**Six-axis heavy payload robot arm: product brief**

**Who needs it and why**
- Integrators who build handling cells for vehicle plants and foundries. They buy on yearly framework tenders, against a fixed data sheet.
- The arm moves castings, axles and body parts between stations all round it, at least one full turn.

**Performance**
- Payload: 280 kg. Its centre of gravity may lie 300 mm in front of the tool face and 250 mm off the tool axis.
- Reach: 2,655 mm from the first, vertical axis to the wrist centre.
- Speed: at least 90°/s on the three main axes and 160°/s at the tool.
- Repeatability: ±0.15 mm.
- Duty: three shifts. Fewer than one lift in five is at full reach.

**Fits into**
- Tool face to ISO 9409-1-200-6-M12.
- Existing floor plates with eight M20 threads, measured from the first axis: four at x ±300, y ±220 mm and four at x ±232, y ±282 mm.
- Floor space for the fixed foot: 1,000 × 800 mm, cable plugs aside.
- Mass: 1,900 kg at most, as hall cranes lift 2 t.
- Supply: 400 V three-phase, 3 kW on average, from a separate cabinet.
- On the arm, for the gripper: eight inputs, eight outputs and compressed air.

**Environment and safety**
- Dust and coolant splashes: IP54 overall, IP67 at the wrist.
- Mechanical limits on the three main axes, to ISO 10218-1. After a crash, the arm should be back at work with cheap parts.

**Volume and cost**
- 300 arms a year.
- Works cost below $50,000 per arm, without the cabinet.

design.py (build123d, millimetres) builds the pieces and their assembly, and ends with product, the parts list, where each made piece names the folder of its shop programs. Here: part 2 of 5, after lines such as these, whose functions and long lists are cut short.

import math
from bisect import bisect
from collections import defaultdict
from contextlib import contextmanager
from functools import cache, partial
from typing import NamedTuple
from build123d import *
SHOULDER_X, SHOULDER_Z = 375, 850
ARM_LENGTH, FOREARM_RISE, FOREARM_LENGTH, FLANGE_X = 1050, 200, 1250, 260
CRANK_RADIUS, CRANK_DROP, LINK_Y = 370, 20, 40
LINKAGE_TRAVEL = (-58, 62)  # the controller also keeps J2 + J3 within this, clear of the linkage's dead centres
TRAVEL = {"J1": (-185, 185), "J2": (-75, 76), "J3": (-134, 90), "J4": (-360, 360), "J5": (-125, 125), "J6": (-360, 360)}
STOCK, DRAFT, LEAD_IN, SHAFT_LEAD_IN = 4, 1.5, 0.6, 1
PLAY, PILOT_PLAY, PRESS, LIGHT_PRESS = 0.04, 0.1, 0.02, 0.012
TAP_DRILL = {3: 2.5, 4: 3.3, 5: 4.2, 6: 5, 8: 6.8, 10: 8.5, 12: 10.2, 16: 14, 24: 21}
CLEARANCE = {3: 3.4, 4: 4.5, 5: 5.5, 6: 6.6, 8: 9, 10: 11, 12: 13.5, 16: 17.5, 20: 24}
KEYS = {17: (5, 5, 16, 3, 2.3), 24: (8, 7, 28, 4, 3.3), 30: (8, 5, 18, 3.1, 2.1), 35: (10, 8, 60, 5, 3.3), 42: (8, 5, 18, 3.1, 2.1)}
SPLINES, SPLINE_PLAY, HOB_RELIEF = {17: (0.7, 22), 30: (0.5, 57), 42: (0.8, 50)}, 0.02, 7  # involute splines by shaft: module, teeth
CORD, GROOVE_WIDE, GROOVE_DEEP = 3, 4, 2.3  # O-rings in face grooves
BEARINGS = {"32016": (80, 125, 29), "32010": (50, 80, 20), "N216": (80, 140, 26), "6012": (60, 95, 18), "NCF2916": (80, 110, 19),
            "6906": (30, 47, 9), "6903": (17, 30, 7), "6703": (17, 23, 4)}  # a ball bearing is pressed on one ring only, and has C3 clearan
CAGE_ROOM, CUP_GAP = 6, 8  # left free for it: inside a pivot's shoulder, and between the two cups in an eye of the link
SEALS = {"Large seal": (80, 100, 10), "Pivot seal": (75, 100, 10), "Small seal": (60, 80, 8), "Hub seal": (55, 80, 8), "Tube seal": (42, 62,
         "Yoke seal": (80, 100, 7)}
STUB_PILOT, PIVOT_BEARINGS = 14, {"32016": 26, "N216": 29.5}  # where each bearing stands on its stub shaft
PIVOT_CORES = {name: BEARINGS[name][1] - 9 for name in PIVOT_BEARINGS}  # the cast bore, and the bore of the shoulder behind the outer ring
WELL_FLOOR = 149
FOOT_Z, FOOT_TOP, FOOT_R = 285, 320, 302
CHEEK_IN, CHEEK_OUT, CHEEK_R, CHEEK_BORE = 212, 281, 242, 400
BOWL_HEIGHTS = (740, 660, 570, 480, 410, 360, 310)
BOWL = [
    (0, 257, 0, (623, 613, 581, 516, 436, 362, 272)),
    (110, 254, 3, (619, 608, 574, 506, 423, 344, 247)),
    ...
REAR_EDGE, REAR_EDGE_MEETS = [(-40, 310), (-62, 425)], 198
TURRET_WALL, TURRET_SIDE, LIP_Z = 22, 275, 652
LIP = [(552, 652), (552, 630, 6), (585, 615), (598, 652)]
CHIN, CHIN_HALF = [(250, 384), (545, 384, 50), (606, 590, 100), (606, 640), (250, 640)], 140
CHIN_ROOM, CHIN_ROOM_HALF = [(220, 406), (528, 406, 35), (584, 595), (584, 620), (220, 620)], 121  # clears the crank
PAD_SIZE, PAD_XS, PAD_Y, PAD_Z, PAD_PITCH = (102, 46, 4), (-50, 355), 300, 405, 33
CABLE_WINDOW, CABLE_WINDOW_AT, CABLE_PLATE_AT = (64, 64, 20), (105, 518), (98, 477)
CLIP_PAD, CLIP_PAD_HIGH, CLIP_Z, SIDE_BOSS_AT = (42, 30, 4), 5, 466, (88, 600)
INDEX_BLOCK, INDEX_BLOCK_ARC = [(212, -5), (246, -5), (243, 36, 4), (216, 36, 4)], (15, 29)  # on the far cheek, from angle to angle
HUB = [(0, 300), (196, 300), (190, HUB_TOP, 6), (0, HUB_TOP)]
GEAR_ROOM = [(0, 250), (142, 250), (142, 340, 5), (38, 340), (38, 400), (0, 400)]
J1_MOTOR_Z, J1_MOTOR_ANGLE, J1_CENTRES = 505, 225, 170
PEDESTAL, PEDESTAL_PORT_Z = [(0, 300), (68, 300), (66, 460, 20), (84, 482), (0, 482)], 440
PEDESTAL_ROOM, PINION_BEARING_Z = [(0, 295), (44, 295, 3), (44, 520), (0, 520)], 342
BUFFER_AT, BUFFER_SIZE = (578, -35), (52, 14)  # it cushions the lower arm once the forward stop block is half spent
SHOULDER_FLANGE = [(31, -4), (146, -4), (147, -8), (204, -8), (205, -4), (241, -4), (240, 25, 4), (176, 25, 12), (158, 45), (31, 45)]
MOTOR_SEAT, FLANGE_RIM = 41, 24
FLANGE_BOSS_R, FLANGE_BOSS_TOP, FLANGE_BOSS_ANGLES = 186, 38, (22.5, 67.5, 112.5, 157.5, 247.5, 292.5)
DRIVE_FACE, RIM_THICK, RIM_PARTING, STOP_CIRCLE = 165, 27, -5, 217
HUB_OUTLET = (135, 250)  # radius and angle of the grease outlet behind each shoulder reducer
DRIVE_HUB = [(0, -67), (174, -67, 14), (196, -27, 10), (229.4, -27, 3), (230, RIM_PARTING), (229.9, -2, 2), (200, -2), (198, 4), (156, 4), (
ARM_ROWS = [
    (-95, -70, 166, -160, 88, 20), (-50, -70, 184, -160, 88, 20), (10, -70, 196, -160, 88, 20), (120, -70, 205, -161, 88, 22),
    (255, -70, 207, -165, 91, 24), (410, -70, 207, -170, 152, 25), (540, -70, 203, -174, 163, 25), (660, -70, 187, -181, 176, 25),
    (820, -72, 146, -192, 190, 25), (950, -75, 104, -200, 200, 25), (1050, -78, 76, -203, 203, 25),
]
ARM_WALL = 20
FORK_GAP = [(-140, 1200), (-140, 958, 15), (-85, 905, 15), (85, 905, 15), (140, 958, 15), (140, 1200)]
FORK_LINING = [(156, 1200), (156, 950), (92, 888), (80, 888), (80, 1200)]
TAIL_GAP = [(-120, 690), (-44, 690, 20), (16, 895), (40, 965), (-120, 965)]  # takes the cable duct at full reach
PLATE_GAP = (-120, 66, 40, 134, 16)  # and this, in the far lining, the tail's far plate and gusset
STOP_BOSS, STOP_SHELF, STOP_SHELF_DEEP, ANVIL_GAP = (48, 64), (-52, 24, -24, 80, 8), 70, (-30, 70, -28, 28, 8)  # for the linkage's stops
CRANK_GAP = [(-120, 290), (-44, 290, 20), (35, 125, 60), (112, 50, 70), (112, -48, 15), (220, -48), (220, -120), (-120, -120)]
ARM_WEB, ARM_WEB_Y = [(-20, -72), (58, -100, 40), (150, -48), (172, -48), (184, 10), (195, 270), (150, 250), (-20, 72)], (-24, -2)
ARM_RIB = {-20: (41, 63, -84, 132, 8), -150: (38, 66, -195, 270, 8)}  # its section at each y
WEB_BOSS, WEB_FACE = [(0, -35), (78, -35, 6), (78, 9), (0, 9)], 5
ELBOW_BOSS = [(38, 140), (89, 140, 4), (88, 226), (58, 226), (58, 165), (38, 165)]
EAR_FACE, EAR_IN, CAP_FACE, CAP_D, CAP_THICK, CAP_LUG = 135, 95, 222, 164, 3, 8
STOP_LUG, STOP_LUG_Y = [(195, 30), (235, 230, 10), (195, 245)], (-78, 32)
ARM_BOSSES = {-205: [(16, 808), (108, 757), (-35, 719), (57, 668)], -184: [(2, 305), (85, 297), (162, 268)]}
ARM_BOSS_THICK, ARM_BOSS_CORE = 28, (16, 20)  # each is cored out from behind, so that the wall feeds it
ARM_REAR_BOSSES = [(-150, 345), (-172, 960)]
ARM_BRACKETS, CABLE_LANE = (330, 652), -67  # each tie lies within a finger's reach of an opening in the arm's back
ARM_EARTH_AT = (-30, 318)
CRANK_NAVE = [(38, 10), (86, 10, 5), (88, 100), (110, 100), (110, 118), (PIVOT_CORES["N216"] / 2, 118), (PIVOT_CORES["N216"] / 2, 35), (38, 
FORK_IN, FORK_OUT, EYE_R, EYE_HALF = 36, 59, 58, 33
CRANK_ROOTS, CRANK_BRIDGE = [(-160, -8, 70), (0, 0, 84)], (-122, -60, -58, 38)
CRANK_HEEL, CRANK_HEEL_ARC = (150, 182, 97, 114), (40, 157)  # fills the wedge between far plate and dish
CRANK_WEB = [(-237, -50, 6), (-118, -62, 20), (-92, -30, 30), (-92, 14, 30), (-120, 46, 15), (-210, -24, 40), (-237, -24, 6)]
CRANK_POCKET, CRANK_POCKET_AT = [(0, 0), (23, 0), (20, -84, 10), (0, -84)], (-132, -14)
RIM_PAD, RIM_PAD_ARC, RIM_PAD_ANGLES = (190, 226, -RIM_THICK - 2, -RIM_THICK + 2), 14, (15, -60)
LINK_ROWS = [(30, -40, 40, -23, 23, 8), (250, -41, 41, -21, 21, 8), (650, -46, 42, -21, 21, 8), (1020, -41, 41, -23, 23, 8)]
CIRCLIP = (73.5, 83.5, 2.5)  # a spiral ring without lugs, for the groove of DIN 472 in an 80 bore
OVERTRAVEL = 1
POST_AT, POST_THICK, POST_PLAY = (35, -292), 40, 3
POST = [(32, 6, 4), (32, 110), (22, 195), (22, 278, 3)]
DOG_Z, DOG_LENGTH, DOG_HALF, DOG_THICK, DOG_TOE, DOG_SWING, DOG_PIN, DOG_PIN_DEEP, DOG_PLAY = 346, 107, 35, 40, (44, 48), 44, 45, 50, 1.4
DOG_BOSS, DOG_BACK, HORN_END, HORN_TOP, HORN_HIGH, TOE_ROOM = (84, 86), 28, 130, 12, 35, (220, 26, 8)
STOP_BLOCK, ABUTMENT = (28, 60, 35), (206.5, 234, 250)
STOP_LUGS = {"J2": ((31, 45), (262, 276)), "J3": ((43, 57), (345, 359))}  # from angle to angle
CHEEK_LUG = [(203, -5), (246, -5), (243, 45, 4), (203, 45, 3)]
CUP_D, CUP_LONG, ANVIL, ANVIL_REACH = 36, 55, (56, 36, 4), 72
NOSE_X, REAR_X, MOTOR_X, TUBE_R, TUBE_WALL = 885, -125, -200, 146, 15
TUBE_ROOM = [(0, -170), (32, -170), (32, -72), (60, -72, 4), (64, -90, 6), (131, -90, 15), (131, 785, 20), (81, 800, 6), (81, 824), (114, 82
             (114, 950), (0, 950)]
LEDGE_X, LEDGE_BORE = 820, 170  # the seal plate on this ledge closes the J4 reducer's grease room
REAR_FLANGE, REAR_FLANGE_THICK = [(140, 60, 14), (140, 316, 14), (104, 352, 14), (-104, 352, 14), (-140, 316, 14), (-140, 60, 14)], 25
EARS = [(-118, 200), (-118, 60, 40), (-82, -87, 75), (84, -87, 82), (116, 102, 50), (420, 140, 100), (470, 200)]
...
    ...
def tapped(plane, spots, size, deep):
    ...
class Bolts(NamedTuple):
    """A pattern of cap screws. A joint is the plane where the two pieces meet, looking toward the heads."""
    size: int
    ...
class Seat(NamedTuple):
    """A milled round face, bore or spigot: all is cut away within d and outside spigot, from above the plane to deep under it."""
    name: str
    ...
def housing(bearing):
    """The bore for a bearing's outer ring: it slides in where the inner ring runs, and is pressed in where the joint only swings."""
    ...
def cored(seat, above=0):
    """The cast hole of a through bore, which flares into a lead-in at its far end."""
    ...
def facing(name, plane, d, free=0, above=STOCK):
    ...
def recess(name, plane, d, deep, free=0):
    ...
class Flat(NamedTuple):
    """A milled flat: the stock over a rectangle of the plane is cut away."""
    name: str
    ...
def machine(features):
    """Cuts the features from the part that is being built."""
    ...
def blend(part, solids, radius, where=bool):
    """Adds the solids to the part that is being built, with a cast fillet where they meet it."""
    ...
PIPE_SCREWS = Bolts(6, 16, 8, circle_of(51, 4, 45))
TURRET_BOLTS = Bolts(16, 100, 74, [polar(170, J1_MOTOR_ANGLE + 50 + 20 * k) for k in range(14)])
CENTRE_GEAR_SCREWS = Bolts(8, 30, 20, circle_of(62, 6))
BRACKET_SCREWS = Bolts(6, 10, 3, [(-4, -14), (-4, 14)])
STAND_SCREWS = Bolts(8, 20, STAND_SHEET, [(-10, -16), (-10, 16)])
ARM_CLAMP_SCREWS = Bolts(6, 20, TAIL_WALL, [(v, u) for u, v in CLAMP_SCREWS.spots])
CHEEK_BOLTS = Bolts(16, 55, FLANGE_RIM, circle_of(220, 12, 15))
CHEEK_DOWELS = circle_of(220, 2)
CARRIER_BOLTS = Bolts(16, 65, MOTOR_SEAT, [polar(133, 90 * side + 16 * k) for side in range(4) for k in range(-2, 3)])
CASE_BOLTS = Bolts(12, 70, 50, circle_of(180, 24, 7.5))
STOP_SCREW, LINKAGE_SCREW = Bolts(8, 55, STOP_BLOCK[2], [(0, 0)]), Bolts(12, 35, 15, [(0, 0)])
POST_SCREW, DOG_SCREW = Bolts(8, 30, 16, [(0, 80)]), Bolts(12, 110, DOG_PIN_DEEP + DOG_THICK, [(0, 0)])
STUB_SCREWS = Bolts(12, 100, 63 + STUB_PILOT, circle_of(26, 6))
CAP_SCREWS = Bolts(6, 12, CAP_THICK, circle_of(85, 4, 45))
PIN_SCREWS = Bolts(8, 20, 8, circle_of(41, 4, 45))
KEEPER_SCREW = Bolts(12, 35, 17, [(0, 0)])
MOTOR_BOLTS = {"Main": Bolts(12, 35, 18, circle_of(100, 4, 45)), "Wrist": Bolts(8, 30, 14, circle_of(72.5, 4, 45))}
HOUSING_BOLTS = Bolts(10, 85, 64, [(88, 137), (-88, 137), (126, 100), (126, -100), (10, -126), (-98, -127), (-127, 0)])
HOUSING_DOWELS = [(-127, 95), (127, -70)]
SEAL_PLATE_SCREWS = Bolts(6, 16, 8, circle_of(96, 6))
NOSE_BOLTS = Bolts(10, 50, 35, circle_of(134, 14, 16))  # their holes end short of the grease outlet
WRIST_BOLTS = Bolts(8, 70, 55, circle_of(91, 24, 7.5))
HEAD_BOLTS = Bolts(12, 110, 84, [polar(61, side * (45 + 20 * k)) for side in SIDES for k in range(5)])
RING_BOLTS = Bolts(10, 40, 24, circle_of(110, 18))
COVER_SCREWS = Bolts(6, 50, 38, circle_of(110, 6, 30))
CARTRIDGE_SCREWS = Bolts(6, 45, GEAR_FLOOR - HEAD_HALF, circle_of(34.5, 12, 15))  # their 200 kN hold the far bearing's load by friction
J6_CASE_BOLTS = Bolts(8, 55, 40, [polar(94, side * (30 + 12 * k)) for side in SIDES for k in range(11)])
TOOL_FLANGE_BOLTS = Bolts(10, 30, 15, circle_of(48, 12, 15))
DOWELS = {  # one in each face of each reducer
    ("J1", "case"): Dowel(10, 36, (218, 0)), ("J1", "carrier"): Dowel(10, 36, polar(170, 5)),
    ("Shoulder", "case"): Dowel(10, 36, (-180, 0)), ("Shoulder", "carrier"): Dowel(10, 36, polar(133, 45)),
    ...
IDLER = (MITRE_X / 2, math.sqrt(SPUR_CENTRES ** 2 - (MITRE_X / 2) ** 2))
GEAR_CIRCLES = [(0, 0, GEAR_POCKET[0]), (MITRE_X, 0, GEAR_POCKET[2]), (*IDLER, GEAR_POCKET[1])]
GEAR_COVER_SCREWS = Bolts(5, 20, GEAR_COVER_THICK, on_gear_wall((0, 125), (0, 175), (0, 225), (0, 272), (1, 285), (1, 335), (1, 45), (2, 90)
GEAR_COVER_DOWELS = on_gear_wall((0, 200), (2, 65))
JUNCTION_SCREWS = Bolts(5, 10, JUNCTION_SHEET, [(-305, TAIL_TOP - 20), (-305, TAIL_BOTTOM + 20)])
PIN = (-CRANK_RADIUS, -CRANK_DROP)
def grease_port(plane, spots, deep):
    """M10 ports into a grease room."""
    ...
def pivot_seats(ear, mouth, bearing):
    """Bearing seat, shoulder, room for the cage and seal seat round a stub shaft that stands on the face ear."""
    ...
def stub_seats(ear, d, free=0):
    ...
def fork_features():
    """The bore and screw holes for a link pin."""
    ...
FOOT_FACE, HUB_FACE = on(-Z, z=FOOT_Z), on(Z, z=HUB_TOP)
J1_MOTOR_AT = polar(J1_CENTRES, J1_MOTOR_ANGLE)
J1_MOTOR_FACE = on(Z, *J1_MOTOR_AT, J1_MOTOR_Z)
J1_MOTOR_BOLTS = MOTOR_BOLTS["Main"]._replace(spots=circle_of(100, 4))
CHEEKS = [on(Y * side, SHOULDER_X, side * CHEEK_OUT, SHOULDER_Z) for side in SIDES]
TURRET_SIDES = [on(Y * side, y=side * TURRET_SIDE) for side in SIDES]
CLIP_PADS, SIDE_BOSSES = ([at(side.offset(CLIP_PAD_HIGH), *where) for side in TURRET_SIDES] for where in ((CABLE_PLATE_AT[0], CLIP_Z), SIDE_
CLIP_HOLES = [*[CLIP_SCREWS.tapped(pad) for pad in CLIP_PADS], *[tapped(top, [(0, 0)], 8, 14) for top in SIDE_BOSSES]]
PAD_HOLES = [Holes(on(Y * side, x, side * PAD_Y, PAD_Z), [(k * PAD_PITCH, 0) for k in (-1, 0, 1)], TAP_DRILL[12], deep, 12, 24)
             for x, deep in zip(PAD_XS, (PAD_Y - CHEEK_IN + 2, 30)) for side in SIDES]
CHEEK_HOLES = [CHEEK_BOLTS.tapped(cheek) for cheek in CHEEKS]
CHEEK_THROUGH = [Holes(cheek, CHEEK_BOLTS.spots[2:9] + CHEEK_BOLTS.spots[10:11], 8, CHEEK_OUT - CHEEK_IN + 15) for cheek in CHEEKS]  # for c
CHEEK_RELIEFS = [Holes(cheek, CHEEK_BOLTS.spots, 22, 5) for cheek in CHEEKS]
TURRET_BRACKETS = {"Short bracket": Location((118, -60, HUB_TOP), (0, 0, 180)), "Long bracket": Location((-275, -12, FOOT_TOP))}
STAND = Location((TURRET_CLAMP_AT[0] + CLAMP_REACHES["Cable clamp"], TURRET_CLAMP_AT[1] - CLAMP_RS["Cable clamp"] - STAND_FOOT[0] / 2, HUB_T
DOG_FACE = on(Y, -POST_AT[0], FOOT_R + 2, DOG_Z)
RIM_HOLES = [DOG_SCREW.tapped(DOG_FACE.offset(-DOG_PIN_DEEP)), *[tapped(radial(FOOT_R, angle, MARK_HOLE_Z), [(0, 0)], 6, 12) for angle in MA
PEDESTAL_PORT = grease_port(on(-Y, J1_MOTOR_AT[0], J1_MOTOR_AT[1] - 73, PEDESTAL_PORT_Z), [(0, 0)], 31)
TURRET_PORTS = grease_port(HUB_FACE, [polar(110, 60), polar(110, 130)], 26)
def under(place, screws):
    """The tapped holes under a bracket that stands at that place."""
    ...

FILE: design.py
TURRET_FEATURES = [
    facing("carrier face", FOOT_FACE, 380, 284), Seat("carrier pilot", FOOT_FACE, 292, 8, 284),
    Seat("seal seat", on(-Z, z=340), SEALS["Large seal"][1], 12, 76), recess("pipe clearance", on(-Z, z=352), 86, 11, 76),
    facing("motor face", J1_MOTOR_FACE, 240, 88), Seat("motor pilot", J1_MOTOR_FACE, MOTORS["Main"].pilot, MOTOR_PILOT, 88),
    Seat("pinion bearing bore", J1_MOTOR_FACE.offset(-MOTOR_PILOT), housing("6012"), J1_MOTOR_Z - PINION_BEARING_Z, 88), DOWELS["J1", "carrier"].hole(FOOT_FACE),
    *[seat for cheek in CHEEKS for seat in (facing("cheek face", cheek, 500, 392), Seat("cheek bore", cheek, CHEEK_BORE, CHEEK_OUT - CHEEK_IN + 1, 392))],
    facing("dog face", DOG_FACE, DOG_BOSS[0] + 2), DOG_SEAT := Seat("dog pin's bore", DOG_FACE, DOG_PIN, DOG_PIN_DEEP, 35),
    *PAD_HOLES, *CLIP_HOLES, *CHEEK_RELIEFS, *CHEEK_HOLES, *CHEEK_THROUGH, *[Holes(cheek, CHEEK_DOWELS, 10, 20, kind="reamed") for cheek in CHEEKS],
    *TURRET_BOLTS.clear(on(Z, z=FOOT_Z), 4), J1_MOTOR_BOLTS.tapped(J1_MOTOR_FACE, 25), TURRET_PORTS, PEDESTAL_PORT,
    FOOT_HOLES := tapped(on(Z, z=FOOT_TOP), [polar(270, angle) for angle in (125, 150, 170, 190)], 12, FOOT_TOP - FOOT_Z + 4),  # for optional J1 stops
    *[under(place, BRACKET_SCREWS) for place in TURRET_BRACKETS.values()], under(STAND, STAND_SCREWS), tapped(on(Z, z=LIP_Z), [BUFFER_AT], 10, 15), *RIM_HOLES,
]


def bowl_section(y, radius, forward, xs, wall=0):
    """The turret's side profile at y; with a wall, that of its hollow."""
    plane, centre = on(Y, y=y), (SHOULDER_X, SHOULDER_Z)
    crown = [spot(plane, *polar(radius - wall, angle, centre)) for angle in (REAR_EDGE_MEETS, 90, 0)]
    slopes = [math.radians(70 * (k / (len(xs) - 1))) for k in range(len(xs))]
    front = [spot(plane, x - wall * math.cos(a), z + wall * math.sin(a)) for x, z, a in zip(xs, BOWL_HEIGHTS, slopes)]
    heel, knee = (spot(plane, x + forward + 1.2 * wall, max(z, front[-1].Z)) for x, z in REAR_EDGE)
    straights = [Edge.make_line(a, b) for a, b in ((front[-1], heel), (heel, knee), (knee, crown[0]))]
    return Face(Wire([Edge.make_three_point_arc(*crown), Edge.make_spline([crown[-1], *front], parameters=list(range(len(xs) + 1))), *straights]))


def bowl(wall=0):
    with BuildPart() as part:
        loft([bowl_section(y * (1 - wall / TURRET_SIDE), *row, wall) for y, *row in BOWL])
        mirror(about=Plane.XZ)
    return part.part


@cache
def turret_skin():
    with BuildPart() as part:
        add(bowl())
        add(turned([(0, FOOT_Z - STOCK), (186, FOOT_Z - STOCK), (188, FOOT_Z + 2), (FOOT_R, FOOT_Z + 2, 3), (FOOT_R, FOOT_TOP, 4), (0, FOOT_TOP)]))
        for side, cheek in zip(SIDES, CHEEKS):
            add(drafted(CHIN, on(Y * side), CHIN_HALF, 22))
            add(turned([(0, -20), (CHEEK_R - 1, -20), (CHEEK_R - 2, STOCK), (0, STOCK)], cheek))
            for x, long in zip(PAD_XS, (PAD_Y - CHEEK_IN, PAD_Y)):
                add(drafted(oblong(*PAD_SIZE), on(Y * side, x, side * PAD_Y, PAD_Z), -long))
        add([*[drafted(oblong(*CLIP_PAD), pad, -8, draft=15) for pad in CLIP_PADS], *[boss(top, 26, 8) for top in SIDE_BOSSES]])
    return part.part


@cache
def turret_room():
    """The tub between the cheeks, open above and behind, with the bores and windows in its sides."""
    with BuildPart() as part:
        add(bowl(TURRET_WALL))
        add([rod(2 * CHEEK_R, cheek, CHEEK_IN - CHEEK_OUT, 0) for cheek in CHEEKS], mode=CUT)
        add(slab(CHIN_ROOM, on(Y, y=-CHIN_ROOM_HALF), 2 * CHIN_ROOM_HALF))
        add(slab(LIP, on(Y, y=-CHEEK_IN - 20), 2 * CHEEK_IN + 40), mode=CUT)
        add(slab(between(-CHEEK_IN, CHEEK_IN, LIP_Z, 1180, 45), on(X, 100), 560))
        add(slab(between(-CHEEK_IN, CHEEK_IN, FOOT_TOP + 14, 900, 12), on(X, -110), 270))
        add([rod(CHEEK_BORE - 2 * STOCK, cheek, -90, 50) for cheek in CHEEKS])
        add([drafted(oblong(*CABLE_WINDOW), at(side, *CABLE_WINDOW_AT).offset(-30), 60) for side in TURRET_SIDES])
    return part.part


@cache
def turret_fittings():
    """What stands in the tub: the hub over the centre gear, the J1 motor's pedestal, the index block and the stop lugs; outside it, the J1 dog's boss and horns."""
    motor = MOTORS["Main"]
    with BuildPart() as part:
        add([turned(HUB), turned(PEDESTAL, on(Z, *J1_MOTOR_AT)), boss(PEDESTAL_PORT.plane, 24, 12)])
        add(slab(octagon(motor.square + 2, 230), on(Z, z=-25), 25 + STOCK).moved(J1_MOTOR_FACE.location * Rot(0, 0, 45)))
        inner_face = on(-Y, SHOULDER_X, CHEEK_IN, SHOULDER_Z)
        add(turned(INDEX_BLOCK, inner_face, INDEX_BLOCK_ARC[1] - INDEX_BLOCK_ARC[0], INDEX_BLOCK_ARC[0]))
        lugs = {axis: [turned(CHEEK_LUG, inner_face, end - start, start) for start, end in arcs] for axis, arcs in STOP_LUGS.items()}
        add([*lugs["J3"], *[lug.mirror(Plane.XZ) for lug in lugs["J2"]]])
        back, swing, bottom = DOG_FACE.offset(-3), math.radians(DOG_SWING), FOOT_Z + 3 - DOG_Z
        add([slab(between(-HORN_END, HORN_END, bottom, top, 6), back, -deep) for top, deep in ((HORN_TOP, DOG_BACK), (FOOT_TOP + 1 - DOG_Z, 2 * DOG_BACK))])
        add(rod(DOG_BOSS[0], DOG_FACE, -DOG_BOSS[1], STOCK))
        tip, root = ((DOG_HALF / math.cos(swing) - v * math.tan(swing), v) for v in (bottom, -10))
        horn = [tip, (HORN_END, bottom, 6), (HORN_END, HORN_TOP, 6), (root[0], HORN_TOP, 6), root]
        add([slab([(side * u, *rest) for u, *rest in horn], back, HORN_HIGH) for side in SIDES])
    return part.part


def turret_gear_room():
    return turned(GEAR_ROOM).fuse(turned(PEDESTAL_ROOM, on(Z, *J1_MOTOR_AT)))


def octagon(square, across):
    """A square whose corners are cut off to the width across."""
    a, b = square / 2, across / math.sqrt(2) - square / 2
    return [(a, b), (b, a), (-b, a), (-a, b), (-a, -b), (-b, -a), (b, -a), (a, -b)]


@cache
def turret_casting():
    with BuildPart() as part:
        add(turret_skin())
        add(turret_room(), mode=CUT)
        add(turret_fittings())
        add([turret_gear_room(), rod(DOG_SEAT.free, DOG_FACE, -DOG_SEAT.deep - 2, STOCK)], mode=CUT)
        add(slab(oblong(*TOE_ROOM), at(DOG_FACE, 0, FOOT_Z - 2 - DOG_Z).offset(-3), -DOG_TOE[1] - 1), mode=CUT)
    return part.part


def make_turret():
    with BuildPart() as part:
        add(turret_casting())
        machine(TURRET_FEATURES)
    return part.part


# ================================================================ hard stops
DOG_BORE = Seat("pin bore", on(-Z), DOG_PIN + 0.2, DOG_THICK + 0.5)
POST_HOLE = POST_SCREW.tapped(on(Z, z=POST_THICK))


def make_stop_post():
    with BuildPart() as part:
        extrude(outline(both_halves(POST)), POST_THICK, Z)
        machine([POST_HOLE])
    return part.part


def stop_dog_casting():
    d, long = DOG_TOE
    with BuildPart() as part:
        add(drafted(between(-DOG_HALF, DOG_HALF, -DOG_LENGTH - d / 2 - 7, DOG_HALF, 28), on(Z, z=DOG_THICK), -DOG_THICK, draft=-1))
        blend(part, turned([(0, -1), (d / 2, -1), (d / 2 - 1, long, 3), (0, long)], on(-Z, y=-DOG_LENGTH)), 4)
    return part.part


def make_stop_dog():
    with BuildPart() as part:
        add(stop_dog_casting())
        machine([DOG_BORE])
    return part.part


def make_stop_block():
    with BuildPart() as part:
        with BuildSketch():
            Rectangle(*STOP_BLOCK[:2])
        extrude(amount=STOP_BLOCK[2])
        machine(STOP_SCREW.clear(on(Z)))
    return part.part


# ================================================================ shoulder flange
FLANGE_BOSSES = [polar(FLANGE_BOSS_R, angle) for angle in FLANGE_BOSS_ANGLES]
FLANGE_BOSS_HOLES = Holes(on(Z, z=FLANGE_BOSS_TOP), FLANGE_BOSSES, TAP_DRILL[10], FLANGE_BOSS_TOP + 9, 10, 20)
FLANGE_PORTS = grease_port(on(Z, z=MOTOR_SEAT), [(0, 103), (0, -103)], MOTOR_SEAT + 1)
SHOULDER_FLANGE_FEATURES = [
    Seat("cheek face and spigot", on(-Z, z=-8), 490, 8, above=1, spigot=CHEEK_BORE - PILOT_PLAY), Seat("carrier pilot", on(-Z, z=-8), 300, 8, 62),
    recess("grease room", on(-Z), 222, 3, 62),
    facing("motor face", on(Z, z=MOTOR_SEAT), 326, 62), Seat("motor pilot", on(Z, z=MOTOR_SEAT), MOTORS["Main"].pilot, MOTOR_PILOT, 62),
    FLANGE_BOSS_HOLES, *CHEEK_BOLTS.clear(on(Z), 5), *CARRIER_BOLTS.clear(on(Z)), MOTOR_BOLTS["Main"].tapped(on(Z, z=MOTOR_SEAT)), FLANGE_PORTS,
    Holes(on(Z, z=FLANGE_RIM + 1), CHEEK_DOWELS, 10, FLANGE_RIM + 4, kind="reamed"),
    tapped(on(Z, z=FLANGE_RIM + 4), four(*polar(220, 38)), 10, 16), DOWELS["Shoulder", "carrier"].hole(on(-Z)),
]


@cache
def shoulder_flange_casting():
    with BuildPart() as part:
        add(turned(SHOULDER_FLANGE))
        blend(part, [boss(on(Z, *s, FLANGE_BOSS_TOP), 34, 16) for s in FLANGE_BOSSES], 3)
        with PolarLocations(216, 4, 45):
            add(drafted(oblong(38, 80, 8), on(Z, z=FLANGE_RIM - 1), 5, draft=15))
    return part.part


def make_shoulder_flange():
    with BuildPart() as part:
        add(shoulder_flange_casting())
        machine(SHOULDER_FLANGE_FEATURES)
    return part.part


# ================================================================ lower arm
ARM_DRIVE, CRANK_DRIVE = on(-Y, y=-DRIVE_FACE), on(Y, y=DRIVE_FACE)
DRIVES, ARM_WEB_FACE = {"J2": ARM_DRIVE, "J3": CRANK_DRIVE}, on(Y, y=WEB_FACE)
ARM_EARS = [on(Y * side, 0, side * EAR_FACE, ARM_LENGTH) for side in SIDES]
ARM_CAPS = [ear.offset(CAP_FACE - EAR_FACE) for ear in ARM_EARS]
ARM_PADS = [on(X, -46, CABLE_LANE - 38, z) for z in ARM_BRACKETS]
ARM_BRACKET_SCREWS = Bolts(6, 35, 26, BRACKET_SCREWS.spots)
ARM_EARTH_PAD = on(X, ARM_PADS[0].origin.X, *ARM_EARTH_AT)
# The anvils of crank and forearm, and the seats on the arm that face them at the two ends of the linkage's travel
ANVILS = [on(Z * -side, PIN[0], LINK_Y + FORK_IN + ANVIL[1] / 2, PIN[1] - side * ANVIL_REACH) for side in SIDES]
LINKAGE_SEATS = [Plane(Pos(0, 0, z) * Rot(0, -end - side * OVERTRAVEL, 0) * anvil.offset(CUP_LONG).location * Rot(180, 0, 0))
                 for side, anvil, end, z in zip(SIDES, ANVILS, LINKAGE_TRAVEL, (0, ARM_LENGTH))]


def hub_outlet(face):
    return grease_port(on(-face.z_dir, *face.offset(DRIVE_HUB[0][1]).origin), [polar(*HUB_OUTLET)], 24)

def stop_seats(axis):
    """The middles of the two stop blocks on a rim; the far end of each meets its lug squarely."""
    low, high = TRAVEL[axis] if axis == "J3" else (-end for end in TRAVEL[axis][::-1])
    ends, rim = (STOP_LUGS[axis][0][1] - low + OVERTRAVEL, STOP_LUGS[axis][1][0] - high - OVERTRAVEL), DRIVES[axis].offset(-2)
    return [Plane(spot(rim, *polar(STOP_BLOCK[1] / 2, end - side * 90, polar(STOP_CIRCLE, end))), x_dir=spot(on(Y), *polar(1, end)), z_dir=rim.z_dir)
            for side, end in zip(SIDES, ends)]


def abutment_faces(axis):
    """The milled ends of the abutment, which the stop blocks lie against."""
    seats, (wide, long, high) = stop_seats(axis), STOP_BLOCK
    outs = [seat.y_dir * math.copysign(1, seat.y_dir.dot(seat.origin - other.origin)) for seat, other in zip(seats, seats[::-1])]
    span = ABUTMENT[0] - STOP_CIRCLE - 1.5, wide, *sorted((0, (high + 1) * DRIVES[axis].z_dir.Y))
    return [Flat("abutment", Plane(seat.origin - out * long / 2, x_dir=seat.x_dir, z_dir=out), span) for seat, out in zip(seats, outs)]


def abutment(axis):
    """It stands on the rim between the two stop blocks, and bulges past the rim's edge."""
    inner, outer, crest = ABUTMENT
    a, b = ([spot(face.plane.offset(STOCK / 2), r - STOP_CIRCLE, 0) for r in (inner, outer)] for face in abutment_faces(axis))
    middle = math.degrees(math.atan2(a[0].Z + b[0].Z, a[0].X + b[0].X))
    corners, parting = [*[(p.X, p.Z) for p in a], (*polar(crest, middle), 60), *[(p.X, p.Z) for p in b[::-1]]], DRIVES[axis].offset(RIM_PARTING)
    return [drafted(corners, parting, STOP_BLOCK[2] + 3), drafted(corners, parting, 1 - RIM_THICK - RIM_PARTING, draft=-DRAFT)]


def drive_hub_features(axis, spare_angles):
    """The holes at 15 degree steps for optional stops, the seat of a shoulder reducer, and the seats of the stop blocks."""
    face = DRIVES[axis]
    return [tapped(face.offset(-2), [polar(STOP_CIRCLE, angle) for angle in spare_angles], 12, RIM_THICK + 4),
            facing("reducer face", face, 404, 312), Seat("reducer pilot", face, 320, 14, 312), CASE_BOLTS.tapped(face), DOWELS["Shoulder", "case"].hole(face),
            *[STOP_SCREW.tapped(at(face.offset(-2), seat.origin.X, seat.origin.Z), RIM_THICK) for seat in stop_seats(axis)], *abutment_faces(axis)]


LOWER_ARM_FEATURES = [
    *drive_hub_features("J2", range(195, 361, 15)), *stub_seats(ARM_WEB_FACE, 164), STUB_SCREWS.tapped(ARM_WEB_FACE.offset(-STUB_PILOT), 26),
    ARM_OUTLET := hub_outlet(ARM_DRIVE),
    *[f for ear, cap in zip(ARM_EARS, ARM_CAPS) for f in (facing("cap face", cap, 200, 116), *pivot_seats(ear, CAP_FACE - EAR_FACE, "32016"), CAP_SCREWS.tapped(cap))],
    *[tapped(on(-Y, y=y), spots, 12, 18) for y, spots in ARM_BOSSES.items()], tapped(on(-X, -86), ARM_REAR_BOSSES, 8, 12),
    *[h for pad in ARM_PADS for h in ARM_BRACKET_SCREWS.clear(on(-X, *pad.origin))], *[LINKAGE_SCREW.tapped(seat) for seat in LINKAGE_SEATS],
    tapped(on(-X, ARM_ROWS[0][1]), [ARM_EARTH_AT], 6, 27),
]


@cache
def arm_skin():
    return lofted(ARM_ROWS, Z, 24)


@cache
def arm_room(wall=ARM_WALL):
    rows = [(z, x0 + wall, x1 - wall, y0 + wall, y1 - wall, 12) for z, x0, x1, y0, y1, _ in ARM_ROWS[:-1]]
    return lofted([(rows[0][0] - 5, *rows[0][1:]), *rows[1:]], Z, 22)


def arm_boss_cores():
    return [boss(on(-Y, x, y + ARM_BOSS_THICK, z), *ARM_BOSS_CORE) for y, spots in ARM_BOSSES.items() for x, z in spots]


@cache
def lower_arm_casting():
    with BuildPart() as room:
        add(arm_room())
        add([slab([(side * y, z) for y, z in FORK_LINING], on(X, -150), 400) for side in SIDES], mode=CUT)
        add([*[drafted(oblong(56, 64, 8), pad, -14, draft=15) for pad in ARM_PADS], boss(ARM_EARTH_PAD, 26, 10)], mode=CUT)
        add(slab(between(*STOP_SHELF), LINKAGE_SEATS[1], -STOP_SHELF_DEEP), mode=CUT)
    with BuildPart() as part:
        add(arm_skin())
        blend(part, [boss(on(-Y, x, y, z), 36, 30) for y, spots in ARM_BOSSES.items() for x, z in spots], 6)
        blend(part, [boss(on(-X, -86, y, z), 24, 26) for y, z in ARM_REAR_BOSSES], 4)
        add([drafted(oblong(36, 56, 8), on(-X, *pad.origin).offset(ARM_BRACKET_SCREWS.grip), -10, draft=15) for pad in ARM_PADS])
        add([drafted(STOP_LUG, on(Y * side), abs(y), 8, draft=3) for side, y in zip(SIDES, STOP_LUG_Y)])
        add(boss(LINKAGE_SEATS[0], *STOP_BOSS))
        add(room.part, mode=CUT)
        add(arm_boss_cores(), mode=CUT)
        add(slab(FORK_GAP, on(X, -150), 400), mode=CUT)
        add(slab(TAIL_GAP, on(Y, y=-138), 276), mode=CUT)
        add([slab(between(*PLATE_GAP), on(Z, z=870), 95), slab(between(*ANVIL_GAP), LINKAGE_SEATS[1], 90)], mode=CUT)
        add(slab(CRANK_GAP, on(Y, y=-100), 300), mode=CUT)
        loft([outline(between(*span), on(Y, y=y)) for y, span in ARM_RIB.items()], ruled=True)
        add(rod(320, ARM_DRIVE, -55, 10), mode=CUT)
        add([turned(DRIVE_HUB, ARM_DRIVE), *abutment("J2")])
        add([slab(ARM_WEB, on(Y, y=ARM_WEB_Y[0]), ARM_WEB_Y[1] - ARM_WEB_Y[0]), turned(WEB_BOSS, on(Y))])
        for side, cap in zip(SIDES, ARM_CAPS):
            axis = on(Y * side, z=ARM_LENGTH)
            add(rod(130, axis, 130, 230), mode=CUT)
            add(turned(ELBOW_BOSS, axis))
            add([rod(2 * CAP_LUG + 2, at(cap, *s), -78, STOCK) for s in CAP_SCREWS.spots])
    return part.part


def make_lower_arm():
    with BuildPart() as part:
        add(lower_arm_casting())
        machine(LOWER_ARM_FEATURES)
    return part.part


# ================================================================ crank and link
CRANK_FEATURES = [*drive_hub_features("J3", range(-90, 136, 15)), *pivot_seats(ARM_WEB_FACE, 115, "N216"), *fork_features(), CRANK_OUTLET := hub_outlet(CRANK_DRIVE)]
CRANK_POCKET_MOUTH = at(on(-Y, y=LINK_Y - FORK_OUT), *CRANK_POCKET_AT)


def fork_plates(near, far, anvil, form=slab):
    """The two plates that take a link's eye between them, with the pad under the pin's head and the anvil for the linkage's stop."""
    thick = FORK_OUT - FORK_IN
    return [form(near, on(-Y, y=LINK_Y - FORK_IN), thick), form(far, on(-Y, y=LINK_Y + FORK_OUT), thick),
            rod(102, at(on(Y, y=LINK_Y + FORK_OUT), *PIN), -5, STOCK), slab(oblong(*ANVIL), anvil, 54 - ANVIL_REACH)]


def pin_core():
    return cored(fork_features()[1], STOCK)


@cache
def crank_casting():
    near, far = (hull([(*PIN, EYE_R), root]) for root in CRANK_ROOTS)
    inside = on(-Y, y=LINK_Y + FORK_IN + 1)
    with BuildPart() as part:
        add(fork_plates(near, far, ANVILS[0], partial(drafted, draft=1.1)))
        add([drafted(CRANK_WEB, inside, 2 * FORK_IN + 2), drafted(between(*CRANK_BRIDGE), inside, inside.origin.Y - CRANK_NAVE[0][1])])
        add([turned(DRIVE_HUB, CRANK_DRIVE), turned(between(*CRANK_HEEL), on(Y), *CRANK_HEEL_ARC), *abutment("J3")])
        add([turned(between(*RIM_PAD), CRANK_DRIVE, RIM_PAD_ARC, -angle - RIM_PAD_ARC / 2) for angle in RIM_PAD_ANGLES])
        add([rod(PIVOT_CORES["N216"], on(Y), 0, 130), pin_core(), turned(CRANK_POCKET, CRANK_POCKET_MOUTH)], mode=CUT)
        add(turned(CRANK_NAVE, on(Y)))
    return part.part


def make_crank():
    with BuildPart() as part:
        add(crank_casting())
        machine(CRANK_FEATURES)
    return part.part


LINK_EYES = [on(Y, 0, EYE_HALF, z) for z in (0, ARM_LENGTH)]
LINK_FEATURES = [Seat("bearing bore", eye, housing("32010"), 2 * EYE_HALF - 0.5, 72) for eye in LINK_EYES]
LINK_HOLES = Holes(on(Y, y=EYE_HALF), [(0, 75), (0, ARM_LENGTH - 75)], 8, 2 * EYE_HALF)  # for clamping and for the paint hook
LINK_PORTS = grease_port(on(-X, -EYE_R), [(0, 0), (0, ARM_LENGTH)], 19)  # between the circlips to both bearings
CIRCLIP_GROOVE, CIRCLIP_AT = CIRCLIP[2] + 0.1, (CUP_GAP - CIRCLIP[2]) / 2
CIRCLIP_GROOVES = [eye.offset(side * CIRCLIP_AT - EYE_HALF) for eye in LINK_EYES for side in SIDES]


@cache
def link_casting():
    with BuildPart() as part:
        add(lofted(LINK_ROWS, Z, 8))
        for eye in LINK_EYES:
            add(turned([(0, 0), (EYE_R - 1, 0, 4), (EYE_R, -EYE_HALF), (EYE_R - 1, -2 * EYE_HALF, 4), (0, -2 * EYE_HALF)], eye))
        add([cored(bore) for bore in LINK_FEATURES], mode=CUT)
    return part.part


def make_link():
    with BuildPart() as part:
        add(link_casting())
        machine([*LINK_FEATURES, LINK_HOLES, LINK_PORTS])
        add([rod(CIRCLIP[1], middle, -CIRCLIP_GROOVE / 2, CIRCLIP_GROOVE / 2) for middle in CIRCLIP_GROOVES], mode=CUT)
    return part.part


# ================================================================ forearm
TUBE_AXIS = on(X, z=FOREARM_RISE)
NOSE, FOREARM_BACK, MOTOR_WALL = TUBE_AXIS.offset(NOSE_X), on(-X, REAR_X, 0, FOREARM_RISE), on(-X, MOTOR_X, 0, FOREARM_RISE)
FOREARM_EARS = [on(Y * side, y=side * EAR_FACE) for side in SIDES]
DUCT_FACE = on(-Y, y=DUCT_SIDES[0])
TAIL_SPOT, DUCT_BOSS, ARM_CLAMP_FACE = (-272, 6), on(-Z, -272, -108, TAIL_BOTTOM - 6), on(Z, *ARM_CLAMP_AT, TAIL_TOP - TAIL_WALL)
TAIL_HOLES = [tapped(DUCT_FACE.offset(8), [TAIL_SPOT], 10, 25), tapped(on(Y, y=LINK_Y + FORK_OUT), [TAIL_SPOT], 12, 27), tapped(DUCT_BOSS, [(0, 0)], 8, 12)]
LEDGE, NOSE_OUTLET = TUBE_AXIS.offset(LEDGE_X), grease_port(on(-Z, *NOSE_PAD_AT), [(0, 0)], 38)
EAR_HOLES = [STUB_SCREWS.tapped(ear.offset(-STUB_PILOT), 26) for ear in FOREARM_EARS]
EAR_RELIEFS = [Holes(ear.offset(STOCK), *sizes) for ear in FOREARM_EARS  # for clamping, and for driving the stub shaft out
               for sizes in ((STUB_SCREWS.spots, 18, STOCK + STUB_PILOT + 6), ([(0, 0)], KNOCK_OUT, STOCK + EAR_FACE - EAR_IN + 1))]
HOUSING_HOLES = HOUSING_BOLTS.tapped(FOREARM_BACK, REAR_FLANGE_THICK)
HOUSING_RELIEFS = Holes(FOREARM_BACK.offset(STOCK), HOUSING_BOLTS.spots[:3], 18, STOCK + 5)  # for clamping
FOREARM_FEATURES = [
    facing("ledge face", LEDGE, 218, 162), recess("O-ring seat", LEDGE, LEDGE_BORE + 2 * GROOVE_WIDE, GROOVE_DEEP, 162),
    Seat("seal plate pilot", LEDGE.offset(-GROOVE_DEEP), LEDGE_BORE, 6, 162), SEAL_PLATE_SCREWS.tapped(LEDGE), NOSE_OUTLET, DOWELS["J4", "case"].hole(NOSE),
    *[seat for ear in FOREARM_EARS for seat in stub_seats(ear, 130, KNOCK_OUT)], *EAR_RELIEFS, *EAR_HOLES, *fork_features(),
    facing("nose face", NOSE, 310, 228), Seat("reducer pilot", NOSE, 236, 12, 228), NOSE_BOLTS.tapped(NOSE),
    Flat("housing face", FOREARM_BACK, (-145, 145, -145, 158)), recess("gear recess", FOREARM_BACK, 142, 17, 64),
    recess("pinion recess", at(FOREARM_BACK, *polar(*WRIST_MOTORS["J4"])), 76, 16),
    Seat("bearing seat", FOREARM_BACK.offset(-17), housing("6012"), 18, 64), Seat("seal seat", FOREARM_BACK.offset(-35), SEALS["Hub seal"][1], 12, 64),
    HOUSING_RELIEFS, HOUSING_HOLES, Holes(FOREARM_BACK, HOUSING_DOWELS, 8, 13, kind="reamed"),
    tapped(on(Z, z=TOP_BOSS_Z), [(x, side * TOP_BOSS_Y) for x in TOP_BOSS_XS for side in SIDES], 10, 14),
    *[tapped(on(Y * side, y=side * SIDE_PAD_Y), [(x, SIDE_PAD_Z) for x in SIDE_PAD_XS], 8, 12) for side in SIDES],
    tapped(on(-Z, *NOSE_PAD_AT), [(0, y) for y in (-50, 50)], 8, 6), *TAIL_HOLES, JUNCTION_SCREWS.tapped(DUCT_FACE, TAIL_WALL),
    *ARM_CLAMP_SCREWS.clear(ARM_CLAMP_FACE),
]


def facets(depth, ends):
    """The long flat along each side of the tube."""
    rear, front = ends
    cut = [(rear, depth, 14), (front, depth, FACET_RUN_OUT), (front + 60, depth + 60), (rear, depth + 60)]
    one = slab(cut, on(Z, z=-90), 180).moved(Pos(0, 0, FOREARM_RISE) * Rot(-FACET_TILT, 0, 0))
    return [one, one.mirror(Plane.XZ)]


@cache
def forearm_room():
    with BuildPart() as part:
        add(turned(TUBE_ROOM, TUBE_AXIS))
        add(facets(FACET_DEPTH - TUBE_WALL, (FACET_ENDS[0] - 20, FACET_ENDS[1] + 60)), mode=CUT)
        add(slab(inset(SCOOP, -TUBE_WALL), on(Y, y=-200), 400), mode=CUT)
    return part.part


def forearm_tail():
    """Two plates for the link's pin under a roof, and the cable duct beside them."""
    near, far = DUCT_SIDES
    roof = [(-95, TAIL_TOP - TAIL_WALL), (-95, TAIL_ROOT[0][1]), *TAIL_ROOT, (-290, TAIL_TOP), (-290, TAIL_TOP - TAIL_WALL)]
    with BuildPart() as gusset:
        add(slab(TAIL_GUSSET, on(Z, z=-GUSSET_DEPTH), 200))
        add(slab(TAIL_PLATE, on(Y), EAR_FACE), mode=Mode.INTERSECT)
    with BuildPart() as part:
        add(fork_plates(TAIL_PLATE, TAIL_PLATE, ANVILS[1]))
        add(pin_core(), mode=CUT)
        add(slab(roof, on(Y, y=near + 10), 210))
        add([slab(TAIL_FLOOR, on(Y, y=LINK_Y - FORK_IN), 2 * FORK_IN), gusset.part])
        add(slab(between(near, far, TAIL_BOTTOM, TAIL_TOP, 5), on(X, DUCT_END), -60 - DUCT_END))
        add(slab(between(near + TAIL_WALL, far - 8, TAIL_BOTTOM + TAIL_WALL, TAIL_TOP - TAIL_WALL, 6), on(X, DUCT_END), -125 - DUCT_END), mode=CUT)
        mouth = [(DUCT_FLOOR_END, near + TAIL_WALL), (-125, near + TAIL_WALL), (-90, -EAR_IN), (-50, -EAR_IN), (-50, far + 5), (DUCT_FLOOR_END, far + 5)]
        add(slab(mouth, on(Z, z=TAIL_TOP - TAIL_WALL), -120), mode=CUT)
        add(slab(between(*DUCT_SLOT), on(Z, z=TAIL_TOP), -TAIL_WALL - 6), mode=CUT)
        add(slab(between(-95, -50, -EAR_IN, far + 5), on(Z), 60), mode=CUT)
    return part.part


@cache
def forearm_skin():
    with BuildPart() as part:
        add(rod(2 * TUBE_R, TUBE_AXIS, REAR_X + 20, NOSE_X + STOCK))
        blend(part, slab(REAR_FLANGE, on(X, REAR_X - STOCK), REAR_FLANGE_THICK + STOCK), 4)
        blend(part, [boss(on(Z, x, side * TOP_BOSS_Y, TOP_BOSS_Z), 24, 32) for x in TOP_BOSS_XS for side in SIDES], 6)
        blend(part, drafted(oblong(*NOSE_PAD), on(-Z, *NOSE_PAD_AT), -32, draft=5), 4)
        add(facets(FACET_DEPTH, FACET_ENDS), mode=CUT)
        add(slab(SCOOP, on(Y, y=-200), 400), mode=CUT)
        add([drafted(EARS, on(Y * side), EAR_FACE - 1, 18) for side in SIDES])
        add(slab(between(-EAR_IN, EAR_IN, -120, TAIL_TOP - 2, 10), on(X, -140), 300), mode=CUT)
        add([rod(124, ear, -5, STOCK) for ear in FOREARM_EARS])
        add(forearm_tail())
        add([boss(top, 30, 12) for top in (at(DUCT_FACE.offset(8), *TAIL_SPOT), DUCT_BOSS)])
        add([drafted(hull([(x, SIDE_PAD_Z, 17) for x in SIDE_PAD_XS]), on(Y * side, y=side * SIDE_PAD_Y), -22, draft=15) for side in SIDES])
    return part.part


def make_forearm():
    with BuildPart() as part:
        add(forearm_skin())
        add(forearm_room(), mode=CUT)
        machine(FOREARM_FEATURES)
    return part.part


WRIST_MOTOR_FACES = {axis: at(MOTOR_WALL, *polar(*place)) for axis, place in WRIST_MOTORS.items()}
HOUSING_FRONT = TUBE_AXIS.offset(REAR_X)
HOUSING_PORTS = [grease_port(on(Y * side, -143, side * 139.5), [(0, z)], 30) for side, z in zip(SIDES, (274, 160))]
GEAR_HOUSING_FEATURES = [
    Flat("joint face", HOUSING_FRONT, (-145, 145, -145, 158)), Flat("motor face", MOTOR_WALL, (-145, 145, -145, 158)),
    Seat("bearing seat", TUBE_AXIS.offset(HOUSING_FLOOR), housing("6903"), 7.5), recess("shaft clearance", TUBE_AXIS.offset(HOUSING_FLOOR - 7.5), 25, 2),
    *[f for face in WRIST_MOTOR_FACES.values() for f in (Seat("motor pilot", face, MOTORS["Wrist"].pilot, MOTOR_PILOT),
                                                         recess("pinion passage", face.offset(-MOTOR_PILOT), 72, 21), tapped(face, MOTOR_BOLTS["Wrist"].spots, 8, 18))],
    *(HOUSING_BOLT_HOLES := [Holes(HOUSING_FRONT.offset(STOCK), HOUSING_BOLTS.spots[1::2], 16, STOCK + 5), *HOUSING_BOLTS.clear(FOREARM_BACK, 11 + STOCK)]),
    Holes(HOUSING_FRONT, HOUSING_DOWELS, 8, 13, kind="reamed"), *HOUSING_PORTS,
]


@cache
def gear_housing_casting():
    front = on(-X, REAR_X + STOCK)
    with BuildPart() as part:
        add(drafted(REAR_FLANGE, front, REAR_X - MOTOR_X + 2 * STOCK))
        add(drafted(between(*MOTOR_LUG), on(-X, MOTOR_X + MOTOR_LUG_THICK), MOTOR_LUG_THICK + STOCK))
        add(drafted(inset(REAR_FLANGE, HOUSING_WALL), front, REAR_X + STOCK - HOUSING_FLOOR, 5, draft=2), mode=CUT)
    return part.part


def make_gear_housing():
    with BuildPart() as part:
        add(gear_housing_casting())
        machine(GEAR_HOUSING_FEATURES)
    return part.part


# ================================================================ wrist
WRIST_BACK = on(-X, WRIST_REAR)
HEAD_NEAR, HEAD_FAR = (on(Y * side, y=side * HEAD_HALF) for side in SIDES)
HEAD_HOLES = HEAD_BOLTS.tapped(HEAD_NEAR)
HEAD_THROUGH = Holes(HEAD_FAR, HEAD_BOLTS.spots[0:5:3] + HEAD_BOLTS.spots[5::3], TAP_DRILL[12], 2 * HEAD_HALF - 20)  # for clamping
HEAD_PORTS = grease_port(on(X, HEAD_R), [(-18, 0), (18, 0)], 31)
NECK_VENT = grease_port(on(-Z, FLANGE_PAD_AT[0] - 6, 0, -WRIST_FLANGE[1][0]), [(0, 0)], 58)
FLANGE_PAD_HOLES = tapped(on(-Y, *FLANGE_PAD_AT), [(0, side * FLANGE_PAD_PITCH / 2) for side in SIDES], 6, 10)
MARK_HOLES = tapped(NECK_VENT.plane, [(12, y) for y in (-22, -14)], 4, 10)  # for the J4 zero mark
HEAD_RELIEFS = [Holes(face.offset(5), HEAD_THROUGH.spots, 16, 10) for face in (HEAD_NEAR, HEAD_FAR)]
WRIST_BOLT_FACE = Seat("bolt face", on(X, WRIST_REAR + WRIST_BOLTS.grip), 240, above=6, spigot=166)
WRIST_BODY_FEATURES = [
    facing("carrier face", WRIST_BACK, 250, 140), Seat("carrier pilot", WRIST_BACK, 150, 8, 140),
    Seat("bearing bore", on(-X, -255), housing("6012"), 201, 82, above=1), recess("gear clearance", on(-X, -54), 90, 26, 82),
    *[Flat("head face", face, (-80, 80, -80, 80)) for face in (HEAD_NEAR, HEAD_FAR)],
    Seat("reducer pilot", HEAD_NEAR, 91, 10, 84), Seat("cartridge bore", HEAD_FAR, 58, 21, 50),
    WRIST_BOLT_FACE, Holes(WRIST_BACK, WRIST_BOLTS.spots, CLEARANCE[WRIST_BOLTS.size], WRIST_BOLTS.grip + 0.5),
    *HEAD_RELIEFS, HEAD_HOLES, HEAD_THROUGH, CARTRIDGE_SCREWS.tapped(HEAD_FAR), HEAD_PORTS, NECK_VENT, FLANGE_PAD_HOLES, MARK_HOLES,
    DOWELS["J4", "carrier"].hole(WRIST_BACK), DOWELS["J5", "carrier"].hole(HEAD_NEAR),
]


@cache
def wrist_body_skin():
    with BuildPart() as head:
        add(rod(2 * HEAD_R, on(Y), -70, 70))
        add(Solid.extrude(section((-90, -HEAD_HALF - 5, HEAD_HALF + 5, -90, 90, 1), X), X * 180), mode=Mode.INTERSECT)
    with BuildPart() as part:
        add(lofted(NECK_ROWS, X, 14))
        blend(part, turned(WRIST_FLANGE, on(X)), 4)
        add([head.part, slab(oblong(*FLANGE_PAD), FLANGE_PAD_HOLES.plane, -12)])
    return part.part


def wrist_body_room():
    return turned(NECK_ROOM, on(X)).fuse(turned(HEAD_ROOM, on(Y)))


def make_wrist_body():
    with BuildPart() as part:
        add(wrist_body_skin())
        add(wrist_body_room(), mode=CUT)
        machine(WRIST_BODY_FEATURES)
    return part.part


RING, YOKE_FRONT, GEAR_SIDE = on(-Y, y=-RING_FACE), on(X, YOKE_FACE), on(Y, y=GEAR_FACE)
FRONT_CARTRIDGE = on(Y, MITRE_X, HEAD_HALF)
YOKE_HOLES = tapped(on(-Y, 148, -101), [(0, 52), (0, -52)], 10, 13)  # for the user's cable bracket
YOKE_PORTS = [grease_port(on(Z * side, MITRE_X, -18, side * 41.3), [(0, 0)], 17)._replace(thread=16) for side in SIDES]


class Pocket(NamedTuple):
    """A milled pocket."""
    name: str
    plane: Plane
    corners: list
    deep: float

    def solids(self):
        return [slab(self.corners, self.plane.offset(1), -self.deep - 1)]

WRIST_YOKE_FEATURES = [
    facing("reducer face", RING, 250, 184, above=23), Seat("reducer pilot", RING, 192, RING_FACE - RING_IN + 1, 184),
    Flat("front face", YOKE_FRONT, (-108, 122, -108, 108)), Seat("reducer pilot", YOKE_FRONT, 160, 6, 60),
    Flat("cover face", GEAR_SIDE, (-70, 182, -72, 102)), Pocket("gear pocket", GEAR_SIDE, hull(GEAR_CIRCLES), GEAR_FACE - GEAR_FLOOR),
    Seat("support bearing seat", on(Y, y=GEAR_FLOOR), housing("NCF2916"), GEAR_FLOOR - SUPPORT_Y, SUPPORT_CORE),
    Seat("seal seat", on(Y, y=SUPPORT_Y), SEALS["Yoke seal"][1], SUPPORT_Y - RING_IN + 1, SUPPORT_CORE),
    Seat("idler bearing seat", at(on(Y, y=GEAR_FLOOR), *IDLER), BEARINGS["6903"][1], 7), recess("shaft clearance", at(on(Y, y=GEAR_FLOOR - 7), *IDLER), 25, 1.5),
    recess("cartridge recess", on(Y, MITRE_X, GEAR_FLOOR), 81, GEAR_FLOOR - HEAD_HALF, 50), recess("collar recess", on(Y, MITRE_X, GEAR_FLOOR), 86, 3, 80),
    Seat("cartridge bore", FRONT_CARTRIDGE, 58, 24, 50),
    RING_BOLTS.tapped(RING, RING_FACE - RING_IN), J6_CASE_BOLTS.tapped(YOKE_FRONT), CARTRIDGE_HOLES := CARTRIDGE_SCREWS.tapped(FRONT_CARTRIDGE),
    GEAR_COVER_SCREWS.tapped(GEAR_SIDE), Holes(GEAR_SIDE, GEAR_COVER_DOWELS, 5, 10, kind="reamed"), YOKE_HOLES, *YOKE_PORTS,
    DOWELS["J5", "case"].hole(RING), DOWELS["J6", "case"].hole(YOKE_FRONT),
]


def leaning(solid, along, u0, u1):
    """What lies of the solid between two flanks that lean in from the parting plane z = 0."""
    return solid & Solid.extrude(section((-250, u0, u1, -200, 200, 1), along), along * 500)


def stop_noses():
    """Above and below the mitre box; each lies flat on its neck pad just past J5's limit."""
    pad_top, swing = NECK_ROWS[-1][4] + NECK_PAD[2], TRAVEL["J5"][1] + OVERTRAVEL
    heel, tip = (Vector(x, pad_top).rotate(Axis.Z, -swing) for x in STOP_NOSE_ALONG)
    half = [(heel.X, heel.Y, 0), (tip.X, tip.Y, 4), (YOKE_FACE - YOKE_PLATE / 2, tip.Y, 0)]
    return leaning(slab(half + [(x, -z, r) for x, z, r in half[::-1]], on(Y, y=-RING_IN), 2 * RING_IN), X, *STOP_NOSE_SIDES)


@cache
def wrist_yoke_skin():
    """It parts at z = 0. The gap between its arms is drawn with the pattern, and blends them into the front plate."""
    inner, root = RING_IN - 2, YOKE_FACE - YOKE_PLATE
    ring = turned([(0, inner), (RING_R, inner), (RING_R, RING_FACE - 1, 3), (124, RING_FACE - 1), (123, RING_FACE + 8), (0, RING_FACE + 8)], on(-Y))
    near = [(ring, RING_FACE + STOCK + 2), (drafted(YOKE_CHEEK, on(-Y, y=-inner), 24), RING_FACE - 1.5), (drafted(YOKE_BLOCK, on(-Y, y=-inner), 48), 102)]
    with BuildPart() as part:
        add([leaning(solid, X, -y, 0) for solid, y in near])
        add(leaning(slab(hull(GEAR_CIRCLES, GEAR_WALL), on(Y, y=inner), 70), X, 0, GEAR_FACE + STOCK + 1))
        add(leaning(slab(YOKE_SQUARE, on(X, root - 2), 40), Y, root, YOKE_FACE + STOCK + 1))
        add(slab([(-RING_IN - 4, -72), (RING_IN + 4, -42), (RING_IN + 4, 42), (-RING_IN - 4, 72)], on(X, root + 3), -YOKE_BLEND - 4))
        add([drafted(between(-200, root, -RING_IN, RING_IN, YOKE_BLEND), on(Z * side), 140, draft=-DRAFT) for side in SIDES], mode=CUT)
        half_wide, start = YOKE_RELIEF
        add([drafted(between(MITRE_X, root, -half_wide, half_wide, 2), on(Z * side, z=side * start), 12, draft=-45) for side in SIDES], mode=CUT)
        add([turned(MITRE_BOX, on(Y, MITRE_X)), turned(MITRE_CONE, on(X))])
        blend(part, stop_noses(), 3)
    return part.part


def wrist_yoke_rooms():
    """Its two cores: the ring's bore, and the gear pocket with the far bearing's bore and the mitre room."""
    gears = slab(hull(GEAR_CIRCLES, -STOCK), on(Y, y=GEAR_FLOOR + STOCK), 40)
    return (rod(RING_CORE, on(-Y), RING_IN - 2, 100),
            gears.fuse(rod(SUPPORT_CORE, on(Y), RING_IN - 2, 100), turned(MITRE_ROOM, on(Y, MITRE_X)), rod(58, on(X), MITRE_X, 190)))


def make_wrist_yoke():
    with BuildPart() as part:
        add(wrist_yoke_skin())
        add(wrist_yoke_rooms(), mode=CUT)
        machine(WRIST_YOKE_FEATURES)
    return part.part


COVER_PORT = grease_port(on(Z, z=57), [(0, 0)], 19)._replace(thread=16)
WRIST_COVER_FEATURES = [facing("joint face", on(-Z), 250, 188), Seat("gland", on(-Z), *COVER_GLAND, 188),
                        Seat("pilot", on(-Z, z=COVER_GLAND[1]), COVER_PILOT, 6, 188), *COVER_SCREWS.clear(on(Z), 12), COVER_PORT]


def wrist_cover_casting():
    with BuildPart() as part:
        add(turned(WRIST_COVER))
        with Locations(*COVER_SCREWS.spots):
            add(turned(COVER_LUG))
    return part.part


def make_wrist_cover():
    with BuildPart() as part:
        add(wrist_cover_casting())
        machine(WRIST_COVER_FEATURES)
    return part.part


GEAR_COVER_FEATURES = [
    Seat("idler bearing seat", at(on(-Y, y=GEAR_FACE), *IDLER), BEARINGS["6903"][1], 5.3), recess("shaft clearance", at(on(-Y, y=GEAR_FACE + 5.3), *IDLER), 25, 1.5),
    *GEAR_COVER_SCREWS.clear(GEAR_SIDE), Holes(GEAR_SIDE.offset(GEAR_COVER_THICK), GEAR_COVER_DOWELS, 5, GEAR_COVER_THICK + 1, kind="reamed"),
    GEAR_COVER_PORTS := grease_port(GEAR_SIDE.offset(GEAR_COVER_THICK), [(0, 48), (MITRE_X / 2, -25)], 14),
]


def make_gear_cover():
    with BuildPart() as part:
        extrude(outline(hull(GEAR_CIRCLES, GEAR_WALL), GEAR_SIDE), GEAR_COVER_THICK, Y)
        machine(GEAR_COVER_FEATURES)
    return part.part


# ================================================================ turned pieces, gears and shafts
TOOL_FLANGE_BACK = on(Z, z=-TOOL_FLANGE_THICK)
STUB_PORT = grease_port(on(-Z, z=-STUB_PILOT), [(0, 0)], STUB_SCREWS.grip + 1)  # to the room under the elbow cap, and from there through the bearing
ROUND_HOLES = {
    "Cable pipe": PIPE_SCREWS.clear(on(Z, z=WELL_FLOOR)),
    "Stub shaft": [*STUB_SCREWS.clear(on(Z, z=-STUB_PILOT)), STUB_PORT],
    "Seal plate": SEAL_PLATE_SCREWS.clear(on(Z, z=LEDGE_X)),
    "Link pin": [*PIN_SCREWS.clear(on(Z, z=FORK_OUT)), KEEPER_SCREW.tapped(on(-Z, z=-50))],
    "Mitre cartridge": CARTRIDGE_SCREWS.clear(on(Z, z=HEAD_HALF)),
    "Centre gear": CENTRE_GEAR_SCREWS.clear(on(Z, z=305)),
    # ISO 9409-1-200-6-M12 with its dowel hole, and the threads of ISO 9409-1-160-11-M10
    "Tool flange": [*TOOL_FLANGE_BOLTS.clear(TOOL_FLANGE_BACK, 11), Holes(on(Z), circle_of(100, 6, 30), TAP_DRILL[12], 27.5, 12, 27),
                    Holes(on(Z), [(100, 0)], 12, 27, kind="reamed"), tapped(on(Z), circle_of(80, 12)[1:], 10, 18),
                    DOWELS["J6", "carrier"].hole(on(Z, z=-8), TOOL_FLANGE_THICK - 7)],
}


def make_turned(name):
    with BuildPart() as part:
        outer, inner = round_profile(*ROUNDS[name])
        with BuildSketch(Plane.XZ):
            Polygon(*outer, *inner[::-1], align=None)
        revolve(axis=Axis.Z)
        if name in ROUND_HOLES:
            machine(ROUND_HOLES[name])
    return part.part


def flank(module, teeth, backlash=BACKLASH, addendum=1):
    """One flank of a 20 degree involute tooth from root to tip, as (radius, angle from the tooth's middle)."""
    pitch, pressure = module * teeth / 2, math.radians(20)
    base, root, tip = pitch * math.cos(pressure), pitch - 1.25 * module, pitch + addendum * module
    at_base = (math.pi * module / 2 - backlash) / (2 * pitch) + math.tan(pressure) - pressure
    low = max(base, root)
    radii = [root] * (root < base) + [low, (low + tip) / 2, tip]
    return [(r, math.degrees(at_base - math.tan(roll := math.acos(min(base / r, 1))) + roll)) for r in radii]


def gear_outline(module, teeth, *form):
    edges, points = [], flank(module, teeth, *form)
    for k in range(teeth):
        rising, falling = ([Vector(*polar(r, 360 * k / teeth + side * a)) for r, a in points] for side in SIDES)
        for run in (rising, falling):
            edges += [Edge.make_three_point_arc(*run[-3:])] + [Edge.make_line(*run[:2])] * (len(run) > 3)
        edges += [Edge.make_line(rising[-1], falling[-1]), Edge.make_line(falling[0], polar(points[0][0], 360 * (k + 1) / teeth - points[0][1]))]
    return Wire(edges)


def keyway(d, start, end):
    wide, _, _, _, deep = KEYS[d]
    return slab(between(0, d / 2 + deep, -wide / 2, wide / 2), on(Z, z=start), end - start)


def spline_outline(d):
    """What a broach takes from a splined hub."""
    return gear_outline(*SPLINES[d], -SPLINE_PLAY, 1.2)


def spline_bore(d, start, end):
    return Solid.extrude(Face(spline_outline(d)).moved(Pos(0, 0, start)), Z * (end - start))


def key_seat(d, z):
    """Where a key lies on a shaft along z."""
    return on(X, d / 2 - KEYS[d][3], 0, z)


def make_key(d):
    wide, high, long, _, _ = KEYS[d]
    with BuildPart() as part:
        with BuildSketch():
            SlotOverall(long, wide, rotation=90)
        extrude(amount=high)
    return part.part
